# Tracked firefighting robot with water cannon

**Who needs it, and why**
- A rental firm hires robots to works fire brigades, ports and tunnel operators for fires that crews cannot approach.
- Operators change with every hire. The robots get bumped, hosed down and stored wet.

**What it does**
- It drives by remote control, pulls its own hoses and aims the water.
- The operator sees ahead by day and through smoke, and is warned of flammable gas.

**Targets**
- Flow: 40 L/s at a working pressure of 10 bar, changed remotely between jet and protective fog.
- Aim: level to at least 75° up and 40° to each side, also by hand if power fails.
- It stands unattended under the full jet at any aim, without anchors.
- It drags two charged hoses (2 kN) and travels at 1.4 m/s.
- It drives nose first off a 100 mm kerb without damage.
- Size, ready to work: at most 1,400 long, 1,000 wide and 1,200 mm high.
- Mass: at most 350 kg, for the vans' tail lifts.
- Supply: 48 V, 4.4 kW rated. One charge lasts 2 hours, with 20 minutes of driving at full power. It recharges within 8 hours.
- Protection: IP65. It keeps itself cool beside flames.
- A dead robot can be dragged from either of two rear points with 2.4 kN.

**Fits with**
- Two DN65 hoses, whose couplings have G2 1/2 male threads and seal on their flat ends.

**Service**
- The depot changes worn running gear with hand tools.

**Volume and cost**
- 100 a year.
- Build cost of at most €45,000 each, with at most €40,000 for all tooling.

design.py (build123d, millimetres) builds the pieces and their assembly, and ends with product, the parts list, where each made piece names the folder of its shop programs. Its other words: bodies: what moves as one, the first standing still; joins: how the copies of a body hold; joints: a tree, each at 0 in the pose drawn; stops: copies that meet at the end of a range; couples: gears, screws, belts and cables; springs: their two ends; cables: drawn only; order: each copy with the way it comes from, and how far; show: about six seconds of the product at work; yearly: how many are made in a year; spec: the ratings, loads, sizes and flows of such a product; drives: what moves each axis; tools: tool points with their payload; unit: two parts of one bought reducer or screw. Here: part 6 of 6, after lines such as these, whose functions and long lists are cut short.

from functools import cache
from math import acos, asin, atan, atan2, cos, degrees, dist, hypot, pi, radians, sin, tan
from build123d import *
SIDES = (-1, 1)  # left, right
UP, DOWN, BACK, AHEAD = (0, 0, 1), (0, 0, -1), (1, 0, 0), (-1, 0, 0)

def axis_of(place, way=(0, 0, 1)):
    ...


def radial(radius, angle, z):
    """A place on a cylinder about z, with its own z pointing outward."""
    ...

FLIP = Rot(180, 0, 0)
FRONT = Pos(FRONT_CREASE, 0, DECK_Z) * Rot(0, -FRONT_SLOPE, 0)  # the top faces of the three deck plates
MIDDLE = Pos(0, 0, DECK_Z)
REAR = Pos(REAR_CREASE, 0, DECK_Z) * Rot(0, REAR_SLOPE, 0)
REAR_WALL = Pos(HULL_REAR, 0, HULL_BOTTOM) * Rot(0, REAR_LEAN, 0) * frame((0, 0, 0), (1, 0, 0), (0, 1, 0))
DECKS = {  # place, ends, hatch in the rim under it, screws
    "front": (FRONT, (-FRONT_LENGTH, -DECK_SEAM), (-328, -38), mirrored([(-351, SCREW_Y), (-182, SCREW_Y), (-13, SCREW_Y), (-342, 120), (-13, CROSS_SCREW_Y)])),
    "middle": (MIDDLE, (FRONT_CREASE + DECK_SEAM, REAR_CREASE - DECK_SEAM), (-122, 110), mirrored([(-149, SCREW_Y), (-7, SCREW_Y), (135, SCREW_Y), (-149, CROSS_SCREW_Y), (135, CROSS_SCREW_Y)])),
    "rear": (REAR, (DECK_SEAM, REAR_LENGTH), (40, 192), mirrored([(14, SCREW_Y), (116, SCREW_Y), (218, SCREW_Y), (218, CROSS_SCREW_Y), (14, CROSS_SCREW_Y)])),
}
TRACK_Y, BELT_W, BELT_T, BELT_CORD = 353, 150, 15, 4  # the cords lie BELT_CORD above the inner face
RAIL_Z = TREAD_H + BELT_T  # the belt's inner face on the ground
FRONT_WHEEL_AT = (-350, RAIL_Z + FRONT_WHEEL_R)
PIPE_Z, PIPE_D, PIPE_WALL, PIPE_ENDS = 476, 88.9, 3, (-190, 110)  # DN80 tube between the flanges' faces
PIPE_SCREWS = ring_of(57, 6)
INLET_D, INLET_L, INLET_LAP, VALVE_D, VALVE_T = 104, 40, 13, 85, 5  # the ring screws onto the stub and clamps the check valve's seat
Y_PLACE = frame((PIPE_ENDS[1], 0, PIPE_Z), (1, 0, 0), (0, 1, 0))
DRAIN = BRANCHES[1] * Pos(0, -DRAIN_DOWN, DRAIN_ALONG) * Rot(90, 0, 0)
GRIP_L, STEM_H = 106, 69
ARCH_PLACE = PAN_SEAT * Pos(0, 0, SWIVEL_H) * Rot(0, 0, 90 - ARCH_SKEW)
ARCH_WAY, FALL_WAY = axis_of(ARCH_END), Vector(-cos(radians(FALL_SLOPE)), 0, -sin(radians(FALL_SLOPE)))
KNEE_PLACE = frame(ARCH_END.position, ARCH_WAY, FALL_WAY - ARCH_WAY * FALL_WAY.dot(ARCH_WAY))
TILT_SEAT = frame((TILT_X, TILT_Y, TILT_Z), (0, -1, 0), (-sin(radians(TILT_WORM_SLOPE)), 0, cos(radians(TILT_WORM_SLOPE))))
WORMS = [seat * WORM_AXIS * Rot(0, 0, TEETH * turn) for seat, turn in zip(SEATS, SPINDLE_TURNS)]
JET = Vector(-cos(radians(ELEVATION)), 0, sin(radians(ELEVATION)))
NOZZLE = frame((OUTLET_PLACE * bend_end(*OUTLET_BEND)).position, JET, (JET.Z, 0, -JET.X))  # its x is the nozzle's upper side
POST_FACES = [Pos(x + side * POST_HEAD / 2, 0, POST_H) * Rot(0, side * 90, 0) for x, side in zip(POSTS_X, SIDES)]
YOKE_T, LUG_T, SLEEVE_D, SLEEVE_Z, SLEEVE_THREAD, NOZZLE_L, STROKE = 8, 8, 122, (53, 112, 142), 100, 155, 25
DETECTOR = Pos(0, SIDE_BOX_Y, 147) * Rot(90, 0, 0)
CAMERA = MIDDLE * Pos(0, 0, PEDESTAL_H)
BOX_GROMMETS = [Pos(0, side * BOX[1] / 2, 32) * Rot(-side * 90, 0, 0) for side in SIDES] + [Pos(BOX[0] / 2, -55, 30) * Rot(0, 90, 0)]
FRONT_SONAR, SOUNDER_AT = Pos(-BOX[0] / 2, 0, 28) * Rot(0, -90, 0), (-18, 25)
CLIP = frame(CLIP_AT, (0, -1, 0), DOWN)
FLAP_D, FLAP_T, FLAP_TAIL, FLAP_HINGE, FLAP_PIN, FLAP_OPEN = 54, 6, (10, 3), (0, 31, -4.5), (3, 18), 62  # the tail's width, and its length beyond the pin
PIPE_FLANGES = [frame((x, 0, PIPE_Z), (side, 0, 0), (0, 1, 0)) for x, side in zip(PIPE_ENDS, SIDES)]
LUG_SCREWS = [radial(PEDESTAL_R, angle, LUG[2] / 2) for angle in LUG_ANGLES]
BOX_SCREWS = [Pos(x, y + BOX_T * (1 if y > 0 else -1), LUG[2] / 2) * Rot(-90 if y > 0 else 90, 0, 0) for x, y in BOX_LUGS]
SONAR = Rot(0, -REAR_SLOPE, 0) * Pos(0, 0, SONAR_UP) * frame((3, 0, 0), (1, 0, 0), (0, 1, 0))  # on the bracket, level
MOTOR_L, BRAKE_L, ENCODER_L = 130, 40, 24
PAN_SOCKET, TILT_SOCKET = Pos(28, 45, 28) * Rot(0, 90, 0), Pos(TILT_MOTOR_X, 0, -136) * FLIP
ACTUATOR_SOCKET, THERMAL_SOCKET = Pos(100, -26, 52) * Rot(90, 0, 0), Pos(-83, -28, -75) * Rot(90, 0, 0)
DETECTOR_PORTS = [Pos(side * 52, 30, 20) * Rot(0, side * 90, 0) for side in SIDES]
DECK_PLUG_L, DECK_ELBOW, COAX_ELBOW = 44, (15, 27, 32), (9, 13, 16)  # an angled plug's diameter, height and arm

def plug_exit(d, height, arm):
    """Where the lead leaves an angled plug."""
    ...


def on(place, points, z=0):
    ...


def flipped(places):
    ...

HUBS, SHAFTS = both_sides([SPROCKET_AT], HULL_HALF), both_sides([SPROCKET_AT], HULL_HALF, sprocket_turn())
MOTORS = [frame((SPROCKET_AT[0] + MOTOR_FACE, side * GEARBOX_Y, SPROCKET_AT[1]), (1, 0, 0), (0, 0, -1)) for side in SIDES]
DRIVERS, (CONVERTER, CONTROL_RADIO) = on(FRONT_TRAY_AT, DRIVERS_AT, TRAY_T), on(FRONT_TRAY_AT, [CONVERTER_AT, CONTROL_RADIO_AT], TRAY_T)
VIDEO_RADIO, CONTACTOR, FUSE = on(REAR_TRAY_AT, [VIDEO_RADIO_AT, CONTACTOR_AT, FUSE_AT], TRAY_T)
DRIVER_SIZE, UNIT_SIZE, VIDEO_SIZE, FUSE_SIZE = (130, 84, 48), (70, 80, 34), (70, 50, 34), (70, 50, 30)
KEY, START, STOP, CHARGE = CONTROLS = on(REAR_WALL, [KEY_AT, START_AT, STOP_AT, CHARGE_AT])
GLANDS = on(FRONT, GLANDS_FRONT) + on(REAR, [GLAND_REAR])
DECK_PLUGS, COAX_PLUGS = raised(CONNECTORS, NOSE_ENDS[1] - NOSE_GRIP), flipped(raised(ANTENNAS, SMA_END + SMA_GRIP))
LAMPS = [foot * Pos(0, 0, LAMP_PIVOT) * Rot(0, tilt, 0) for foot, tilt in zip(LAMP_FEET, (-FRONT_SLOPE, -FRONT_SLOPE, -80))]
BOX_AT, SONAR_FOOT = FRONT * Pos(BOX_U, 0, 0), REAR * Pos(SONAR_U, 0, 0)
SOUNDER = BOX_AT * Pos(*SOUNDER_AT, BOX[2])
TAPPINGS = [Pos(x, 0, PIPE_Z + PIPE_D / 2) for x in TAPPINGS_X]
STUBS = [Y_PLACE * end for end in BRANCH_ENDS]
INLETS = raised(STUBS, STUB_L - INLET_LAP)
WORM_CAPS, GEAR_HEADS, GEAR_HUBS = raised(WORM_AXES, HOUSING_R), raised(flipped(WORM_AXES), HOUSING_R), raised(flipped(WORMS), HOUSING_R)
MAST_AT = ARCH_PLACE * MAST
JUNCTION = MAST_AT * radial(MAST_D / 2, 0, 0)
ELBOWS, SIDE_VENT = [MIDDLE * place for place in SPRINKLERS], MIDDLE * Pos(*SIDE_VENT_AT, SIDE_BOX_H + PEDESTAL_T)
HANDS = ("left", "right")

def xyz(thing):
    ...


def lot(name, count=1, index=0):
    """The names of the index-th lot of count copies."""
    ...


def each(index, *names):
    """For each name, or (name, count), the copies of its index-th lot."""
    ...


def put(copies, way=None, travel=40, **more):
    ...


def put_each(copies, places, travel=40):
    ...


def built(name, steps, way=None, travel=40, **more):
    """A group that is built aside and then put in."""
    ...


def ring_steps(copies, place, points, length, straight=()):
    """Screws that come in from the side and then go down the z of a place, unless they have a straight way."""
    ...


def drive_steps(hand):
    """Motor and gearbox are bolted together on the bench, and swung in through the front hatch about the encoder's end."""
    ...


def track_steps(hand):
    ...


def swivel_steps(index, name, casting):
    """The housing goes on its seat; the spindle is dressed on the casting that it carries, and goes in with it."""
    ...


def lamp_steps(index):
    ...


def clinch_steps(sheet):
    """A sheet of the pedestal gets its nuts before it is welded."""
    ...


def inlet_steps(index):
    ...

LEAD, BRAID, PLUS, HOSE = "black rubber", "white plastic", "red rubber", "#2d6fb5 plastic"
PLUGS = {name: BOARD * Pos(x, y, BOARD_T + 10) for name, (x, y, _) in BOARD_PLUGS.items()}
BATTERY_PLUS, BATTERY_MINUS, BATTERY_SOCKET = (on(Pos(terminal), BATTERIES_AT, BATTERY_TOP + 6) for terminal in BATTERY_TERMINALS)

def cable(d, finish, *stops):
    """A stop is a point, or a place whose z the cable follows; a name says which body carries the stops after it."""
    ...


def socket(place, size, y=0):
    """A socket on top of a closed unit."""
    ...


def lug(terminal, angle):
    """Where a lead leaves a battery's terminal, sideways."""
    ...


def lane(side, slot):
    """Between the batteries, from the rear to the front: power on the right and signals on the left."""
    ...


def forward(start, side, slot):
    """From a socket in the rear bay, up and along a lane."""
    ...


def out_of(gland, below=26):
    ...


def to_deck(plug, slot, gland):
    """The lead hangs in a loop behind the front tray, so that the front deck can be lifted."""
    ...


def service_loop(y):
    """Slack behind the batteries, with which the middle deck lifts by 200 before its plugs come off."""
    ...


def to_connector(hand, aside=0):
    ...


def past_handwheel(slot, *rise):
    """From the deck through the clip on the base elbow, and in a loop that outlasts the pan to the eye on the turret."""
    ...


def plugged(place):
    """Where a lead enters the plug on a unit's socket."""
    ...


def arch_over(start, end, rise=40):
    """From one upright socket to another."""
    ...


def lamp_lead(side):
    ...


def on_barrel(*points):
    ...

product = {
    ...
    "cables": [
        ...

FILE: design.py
        *(cable(4, LEAD, *forward(PLUGS[f"{name} brake"], side, 2), (-138, side * 70, 276), (-148, side * 150, 280), MOTORS[hand] * radial(50, 180, MOTOR_L + 20) * FLIP)
          for hand, (name, side) in enumerate(zip(HANDS, SIDES))),
        cable(4, PLUS, socket(FUSE, FUSE_SIZE, -5), (258, 135, 265), (255, 40, 275), KEY * Pos(0, 0, -40)),
        cable(5, PLUS, KEY * Pos(4, 0, -40) * FLIP, (235, 12, 270), (165, 12, 280), *lane(1, 3), (-200, 45, 262), socket(CONVERTER, UNIT_SIZE, 20) * FLIP),
        cable(5, LEAD, lug(BATTERY_MINUS[1], 200), (-130, 135, 328), (-220, 62, 260), socket(CONVERTER, UNIT_SIZE, 5) * FLIP),
        cable(8, LEAD, *forward(PLUGS["supply"], 1, 4), (-195, 24, 260), socket(CONVERTER, UNIT_SIZE, -20) * FLIP),
        cable(7, LEAD, CHARGE * Pos(-4, 0, -28) * FLIP, (250, 66, 235), (215, -20, 310), (135, -140, 342), lug(BATTERY_SOCKET[0], 10) * FLIP),
        cable(7, LEAD, CHARGE * Pos(4, 0, -28) * FLIP, (245, 80, 240), (200, 78, 305), (130, 80, 342), lug(BATTERY_SOCKET[1], 0) * FLIP),
        cable(4, LEAD, START * Pos(0, 0, -32) * FLIP, (262, 20, 212), (254, 58, 208), PLUGS["start"] * FLIP),
        cable(6, LEAD, STOP * Pos(0, 0, -42) * FLIP, (258, 85, 258), (218, 20, 232), PLUGS["stop"] * FLIP),
        cable(4, LEAD, PLUGS["contactor"], (214, 0, 205), (232, 50, 198), CONTACTOR * radial(26, -90, 44) * FLIP),
        *(cable(5, LEAD, *forward(PLUGS[f"{name} driver"], -1, 1 - hand), (-200, side * 8 - 12, 268), (-315, side * 28, 250), socket(DRIVERS[hand], DRIVER_SIZE, -side * 16) * FLIP)
          for hand, (name, side) in enumerate(zip(HANDS, SIDES))),
        cable(5, LEAD, *forward(PLUGS["control radio"], -1, 4), (-200, -40, 255), socket(CONTROL_RADIO, UNIT_SIZE, -20) * FLIP),
        cable(5, LEAD, *arch_over(PLUGS["video radio"], socket(VIDEO_RADIO, VIDEO_SIZE, 14), 24)),
        cable(5, LEAD, socket(VIDEO_RADIO, VIDEO_SIZE, -14), (232, -188, 262), *service_loop(-200), (112, -186, 360), COAX_PLUGS[0] * plug_exit(*COAX_ELBOW) * FLIP),
        cable(5, LEAD, socket(CONTROL_RADIO, UNIT_SIZE, 20), (-200, -5, 270), *flipped(lane(1, 14))[::-1], (150, 80, 318), *service_loop(160), (114, 176, 360), COAX_PLUGS[1] * plug_exit(*COAX_ELBOW) * FLIP),
        cable(6, BRAID, *to_deck("pan", 11, 7), (-200, 140, 470), (-160, 122, 505), plugged(GEAR_HEADS[0] * PAN_SOCKET)),
        cable(6, BRAID, *to_deck("tilt", 3, 5), *past_handwheel(3, (-284, -104, 428), (-284, -66, 451)), (-380, -56, 668), (-330, -66, 676), (-268, -46, 686), (-245, 15, 694), (-285, 78, 690),
              (-335, 92, 712), (-378, 108, 732), plugged(GEAR_HEADS[1] * TILT_SOCKET)),
        cable(6, BRAID, *to_deck("nozzle", 5, 1), *past_handwheel(0, (-278, -136, 442), (-276, -82, 464)), (-404, -66, 668), (-424, -100, 680),
              "barrel", *on_barrel((14, -126, -18), (66, -108, 40)), plugged(NOZZLE * ACTUATOR_SOCKET)),
        cable(6, BRAID, *to_deck("thermal", 6, 4), *past_handwheel(1, (-296, -108, 424), (-286, -74, 451)), (-408, -62, 662), (-434, -78, 652),
              "barrel", *on_barrel((-10, -86, -96), (-56, -88, -84)), plugged(NOZZLE * THERMAL_SOCKET)),
        cable(6, BRAID, *to_deck("weather", 7, 2), *past_handwheel(2, (-266, -134, 446), (-272, -80, 468)), (-378, -62, 674), (-322, -72, 712), (-280, -50, 756), (-258, 10, 799),
              (-250, 62, 826), JUNCTION * Pos(10, -16, 21) * Rot(-90, 0, 0)),
        cable(4, LEAD, "turret", JUNCTION * Pos(-33, 0, 21) * Rot(0, -90, 0), (-244, 110, 912), MAST_AT * radial(26, 0, STEM_H + 20) * FLIP),
        cable(6, BRAID, *to_deck("detector", 8, 3), (-250, -162, 462), (-225, -165, 506), (-185, -165, 540), (-135, -165, 564), MIDDLE * DETECTOR * DETECTOR_PORTS[0] * Pos(0, 0, 16) * FLIP),
        cable(6, BRAID, *to_deck("detector", 9, 6), (-270, -120, 440), (-235, -126, 474), (-150, -150, 502), MIDDLE * DETECTOR * radial(45, 190, 20) * FLIP),
        cable(6, BRAID, *to_deck("left lamp", 10, 0), (-345, -152, 418), (-378, -115, 416), (-385, -70, 392), BOX_AT * BOX_GROMMETS[2] * Pos(0, 0, 4) * FLIP, BOX_AT * BOX_GROMMETS[2] * Pos(0, 0, -20) * FLIP,
              *lamp_lead(-1)),
        cable(4, BRAID, *to_deck("right lamp", 8, 10), *lamp_lead(1)),
        cable(4, LEAD, *to_deck("front sonar", 12, 8), xyz(BOX_AT * Pos(2, -8, 36)), BOX_AT * FRONT_SONAR * Pos(0, 0, -22)),
        cable(4, LEAD, *to_deck("sounder", 6, 9), SOUNDER * radial(8, 0, -8) * FLIP),
        cable(6, LEAD, PLUGS["camera"], (246, -60, 262), *to_connector(0)),
        cable(6, LEAD, DECK_PLUGS[0] * Pos(0, 0, DECK_PLUG_L), (-38, -72, 560), (-12, -18, 640), CAMERA * Pos(0, 0, -8), CAMERA * Pos(0, 0, 20)),
        cable(5, LEAD, PLUGS["rear lamp"], (214, 50, 240), (206, 68, 286), *to_connector(1)),
        cable(5, BRAID, DECK_PLUGS[1] * Pos(0, 0, DECK_PLUG_L), (-28, 75, 515), (40, 45, 555), (105, 14, 555), (142, 12, 556), (166, 22, 585), LAMPS[2] * Pos(18, 28, 9)),
        cable(4, LEAD, PLUGS["rear sonar"], (255, -5, 255), GLANDS[11] * Pos(0, 0, -12), GLANDS[11] * Pos(0, 0, 23), (238, 24, 407), (258, 8, 393), SONAR_FOOT * SONAR * Pos(0, 0, -10), SONAR_FOOT * SONAR),
        cable(3, LEAD, socket(VIDEO_RADIO, VIDEO_SIZE, 5), (236, -135, 262), *to_connector(0, 5)),
        cable(3, LEAD, *forward(socket(VIDEO_RADIO, VIDEO_SIZE, -5), -1, 14), *out_of(GLANDS[4])[:2]),
        cable(8, HOSE, TAPPINGS[0] * Pos(0, 0, 36), (-34, -14, 620), (-40, -58, 618), (-12, -92, 570), (25, -116, 554), ELBOWS[0] * Pos(0, 0, -16)),
        cable(8, HOSE, TAPPINGS[1] * Pos(0, 0, 36), (34, 8, 620), (36, 48, 622), (20, 72, 570), ELBOWS[1] * Pos(0, 0, -16)),
    ],
    "order": [
        put("Hull belly-1"), put("Ballast-1", AHEAD), *put_each(lot("Hull side", 2), HUBS), *(put(each(hand, ("Track standoff", 5), "Track post"), hub) for hand, hub in enumerate(HUBS)),
        put(lot("Tray boss", 12), UP, 300), put("Hull rim-1", UP),
        *(put(copy, path=[[0, -side * 20, 0], [0, 0, 300]]) for copy, side in zip(lot("Heat lining", 2), SIDES)),
        *(step for hand, side in enumerate(SIDES) for step in built(f"cradle {hand + 1}", [put(lot("Battery cradle", 1, hand)), put(lot("Battery pad", 1, hand), UP)], path=[[0, 0, 20], [3, -side * 10, 0], [0, 0, 300]])),
        *drive_steps(0), *drive_steps(1), *track_steps(0), *track_steps(1), put("Front lining-1", path=[[30, 0, 0], [0, 0, 300]]),
        *built("front tray", [put("Front tray-1"), put(lot("Motor driver", 2) + each(0, "Converter", "Control radio"), UP), put(lot("Unit screw, thread lock", 12), UP)], UP, 280),
        *built("rear tray", [put("Rear tray-1"), put(lot("Board standoff", 6), DOWN), put("Controller board-1", UP), put(lot("Board screw", 6), UP),
                             put(each(0, "Video radio", "Contactor", "Main fuse"), UP), put(lot("Unit screw, thread lock", 6, 2), UP)], UP, 280),
        put(lot("Tray screw", 8), UP, 280), put("Rating plate-1", REAR_WALL), put(lot("Rating plate screw", 4), REAR_WALL), put(lot("Towing eye seal", 2), REAR_WALL), put(lot("Towing eye", 2), REAR_WALL),
        *(put(copy, path=[[-20, 0, 4.25], [0, -side * 20, 0], [0, 0, 200]]) for copy, side in zip(lot("Towing eye nut, thread lock", 2), SIDES)),
        put(each(0, "Start button", "Charge socket"), REAR_WALL, 50), put(["Panel nut-2", "Panel nut-4"], path=[xyz(axis_of(REAR_WALL, (0, 0, -30))), [0, 0, 200]]),
        put(each(0, "Key switch", "Stop button"), REAR_WALL, 50), put(["Panel nut-1", "Panel nut-3"], path=[xyz(axis_of(REAR_WALL, (0, 0, -42))), [0, 0, 200]]),
        put("Front gasket-1", FRONT), put("Middle gasket-1", MIDDLE), put("Rear gasket-1", REAR),
        *(put(lot("Deck shim", 10, k), place) for k, (place, *_) in enumerate(DECKS.values())),
        *built("front deck", [put("Front deck-1"), put(lot("Sensor box lug", 4), FRONT), put("Deck lining-1", FRONT * FLIP), put(lot("Cable gland", 11) + lot("Base elbow"), FRONT),
                              put(lot("Foot screw seal", 4), FRONT * FLIP), put(lot("Foot screw", 4), FRONT * FLIP)], FRONT),
        *built("rear cover", [put("Rear cover-1"), put("Cable gland-12", REAR), put("Sonar bracket-1", REAR), put(lot("Sonar bracket screw", 2), REAR),
                              put("Rear sonar-1", BACK), put(lot("Rear sonar screw", 2), AHEAD, 15)], REAR),
        put(lot("Deck screw", 10), FRONT, 20), put(lot("Deck screw", 10, 2), REAR, 20),
        *built("sensor box", [put("Sensor box-1"), *put_each(lot("Grommet", 3), [BOX_AT * place for place in BOX_GROMMETS]), put("Front sonar-1", BOX_AT * FRONT_SONAR),
                              put("Sonar nut-1", BOX_AT * FRONT_SONAR * FLIP, 25), put("Sounder-1", FRONT), put("Sounder nut-1", FRONT * FLIP, 12)], FRONT, 60),
        *put_each(lot("Sensor box screw", 4), [BOX_AT * place for place in BOX_SCREWS], 14), *lamp_steps(0), *lamp_steps(1),
        put(lot("Battery", 2), UP, 450), put(lot("Battery tie rod", 4), UP, 30), put(lot("Battery bar", 2), UP, 70), put(lot("Tie rod nut", 4), UP),
        # The middle deck is held over its hatch, plugged in from below and lowered; it lifts the same way once the pedestal and the pipe are off
        *built("middle deck", [put("Middle deck-1"), put(lot("Pedestal lug", 4) + lot("Saddle lug"), UP), put(lot("Deck connector", 2) + lot("Antenna seal", 2) + lot("Hull vent"), UP),
                               put(lot("Antenna base", 2), UP), put(lot("Hull plug", 2) + lot("Coax plug", 2), DOWN)], UP, 200),
        put(lot("Deck screw", 10, 1), UP, 20), put(lot("Deck plug", 2), UP), put("Pipe saddle-1", UP), put(lot("Saddle washer", 2), AHEAD), put(lot("Saddle screw", 2), AHEAD, 45),

        *built("waterway", [put("Main pipe-1"), *put_each(lot("Pipe flange", 2), PIPE_FLANGES), put(lot("Pipe boss", 2), UP), put(lot("Hose fitting", 2), UP),
                            *put_each(lot("Pipe O-ring", 2), PIPE_FLANGES), *built("Y manifold", [put("Y manifold-1"), *put_each(lot("Inlet stub", 2), STUBS)], BACK),
                            *ring_steps(lot("Pipe flange screw", 6, 1), PIPE_FLANGES[1] * FLIP, [(x, -y) for x, y in PIPE_SCREWS], 32),
                            put("Drain cock-1", Y_PLACE * DRAIN), *inlet_steps(0), *inlet_steps(1)], path=[[12, 0, 0], [0, 0, 150]]),
        *(put(copy, path=[[32, 0, 0], [0, 0, 200] if spot.position.Z > PIPE_Z else [0, 300 if spot.position.Y > 0 else -300, 0]])
          for copy, spot in zip(lot("Pipe flange screw", 6), on(PIPE_FLANGES[0], PIPE_SCREWS))),
        put("Pipe clamp-1", UP, 60), put(lot("Pipe clamp screw", 2), UP),  # the saddle's screws are tightened last
        *swivel_steps(0, "pan", built("neck", [put("Neck arch-1"), put("Neck knee-1", KNEE_PLACE), put("Neck fall-1", FALL_WAY)], UP)),
        put("Lead grommet-1", UP, 15), put(each(0, "Lead clip", "Lead clip liner"), CLIP), put("Lead clip screw-1", CLIP),
        *built("pan handwheel", [put("Handwheel-1"), put("Crank sleeve-1", WORMS[0]), put("Crank grip-1", WORMS[0], 45), put("Crank screw-1", WORMS[0], 65)], WORMS[0]), put("Handwheel pin-1", axis_of(WORMS[0], (1, 0, 0)), 28),
        *swivel_steps(1, "tilt", [put("Outlet elbow-1", TILT_SEAT)]),
        put("Handwheel shaft-1", WORMS[1], 75), put("Shaft pin-1", axis_of(WORMS[1], (1, 0, 0)), 20), put("Handwheel-2", WORMS[1]), put("Handwheel pin-2", axis_of(WORMS[1], (1, 0, 0)), 28),
        *(step for k, face in enumerate(POST_FACES) for step in built(f"grip {k + 1}", [put(lot("Carry grip", 1, k)), put(lot("Grip sleeve", 1, k), ARCH_PLACE * face, 110)], ARCH_PLACE * face)),
        *put_each(lot("Grip screw", 2), [ARCH_PLACE * face for face in POST_FACES], 125),
        put("Mast stem-1", UP), put("Weather sensor-1", UP), put("Junction box-1", JUNCTION), put(lot("Junction box screw", 2), JUNCTION, 50),
        *built("nozzle", [put("Nozzle body-1"), put("Stream shaper-1", -JET), put("Baffle-1", JET), put("Nozzle O-ring-1", -JET), put("Nozzle yoke-1", JET, 125), put("Sleeve O-ring-1", JET),
                          put(lot("Guide band", 2), in_place="wound"),
                          put(each(0, "Actuator case", "Actuator motor", "Actuator rod"), JET), put("Thermal camera-1", axis_of(NOZZLE, (-1, 0, 0)), 50), put(lot("Yoke screw", 8), -JET, 20)], JET, 140),
        put(lot("Nozzle screw", 6), JET), put("Nozzle sleeve-1", JET, 100), put("Sleeve lug-1", JET), put("Fog ring-1", JET), put("Actuator rod nut-1", JET),
        *built("pedestal", [*clinch_steps("Pedestal shell-1"), *built("pedestal cap", clinch_steps("Pedestal cap-1"), UP),
                            *built("side box", clinch_steps("Side box-1"), (0, -1, 0)), *built("side box lid", [put("Side box lid-1"), put("Side box vent-1", UP), put("Vent nut-1", DOWN)], UP, 130),
                            *put_each(lot("Sprinkler elbow", 2), ELBOWS), *put_each(lot("Sprinkler screw", 2), ELBOWS), put(each(0, "Left sprinkler nozzle", "Right sprinkler nozzle"), DOWN, 20)], UP, 200),
        *put_each(lot("Pedestal screw", 4), [MIDDLE * place for place in LUG_SCREWS], 14),
        put(each(0, "Camera foot", "Camera base", ("Camera collar screw", 6), "Camera yoke", "Camera head", "Camera window"), UP), put(lot("Camera screw", 4), UP, 18),
        put(each(0, "Gas detector", "Detector window", "Gas sensor head", ("Detector cable entry", 2)), DETECTOR), put(lot("Detector screw", 2), DETECTOR, 18), *lamp_steps(2),
        put(each(0, "Video antenna", "Control antenna"), UP),
    ],
    "show": [
        {"move": {"left track": 360, "right track": 360, "camera pan": 90}, "seconds": 1.5, "steady": True},
        {"move": {"tilt": -40, "pan": -40, "camera pan": -40, "camera tilt": 20}, "seconds": 1.5},
        {"move": {"pan": 40, "camera pan": 40, "jet to fog": -STROKE}, "seconds": 1.5},
        {"move": {"pan": 0, "tilt": 0, "camera pan": 0, "camera tilt": 0, "jet to fog": 0}, "seconds": 1.5},
    ],
    "spec": {
        "grams": 325000,
        "mates": [[ring_, "G2 1/2"] for ring_ in lot("Inlet ring", 2)],
        "volts": 48, "watts": 4400, "ip": 65, "run_hours": 2,
        "flows": [{"of": "water", "bar": 10, "in": xyz(INLETS[hand] * Pos(0, 0, INLET_L - 4)), "out": xyz(NOZZLE * Pos(0, 0, NOZZLE_L - 12)), "open": {f"{name} check valve": FLAP_OPEN}, "bore": 4}
                  for hand, name in enumerate(HANDS)],  # the bore is the width of the nozzle's ring gap, whose area equals a bore of 34
        "loads": [{"in": "Main pipe-1", "bar": 10}, {"on": "Baffle-1", "newtons": 1800, "way": xyz(-JET)},  # the jet's reaction at 40 litres a second and 10 bar
                  {"on": "Front wheel-1", "newtons": 10000, "way": UP, "at": [FRONT_WHEEL_AT[0], -TRACK_Y, RAIL_Z]},  # the nose drops 100 off a kerb
                  *({"on": eye, "newtons": 2400, "way": BACK} for eye in lot("Towing eye", 2))],  # either eye skids the robot on its locked tracks, up to a friction of 0.75
    },
}
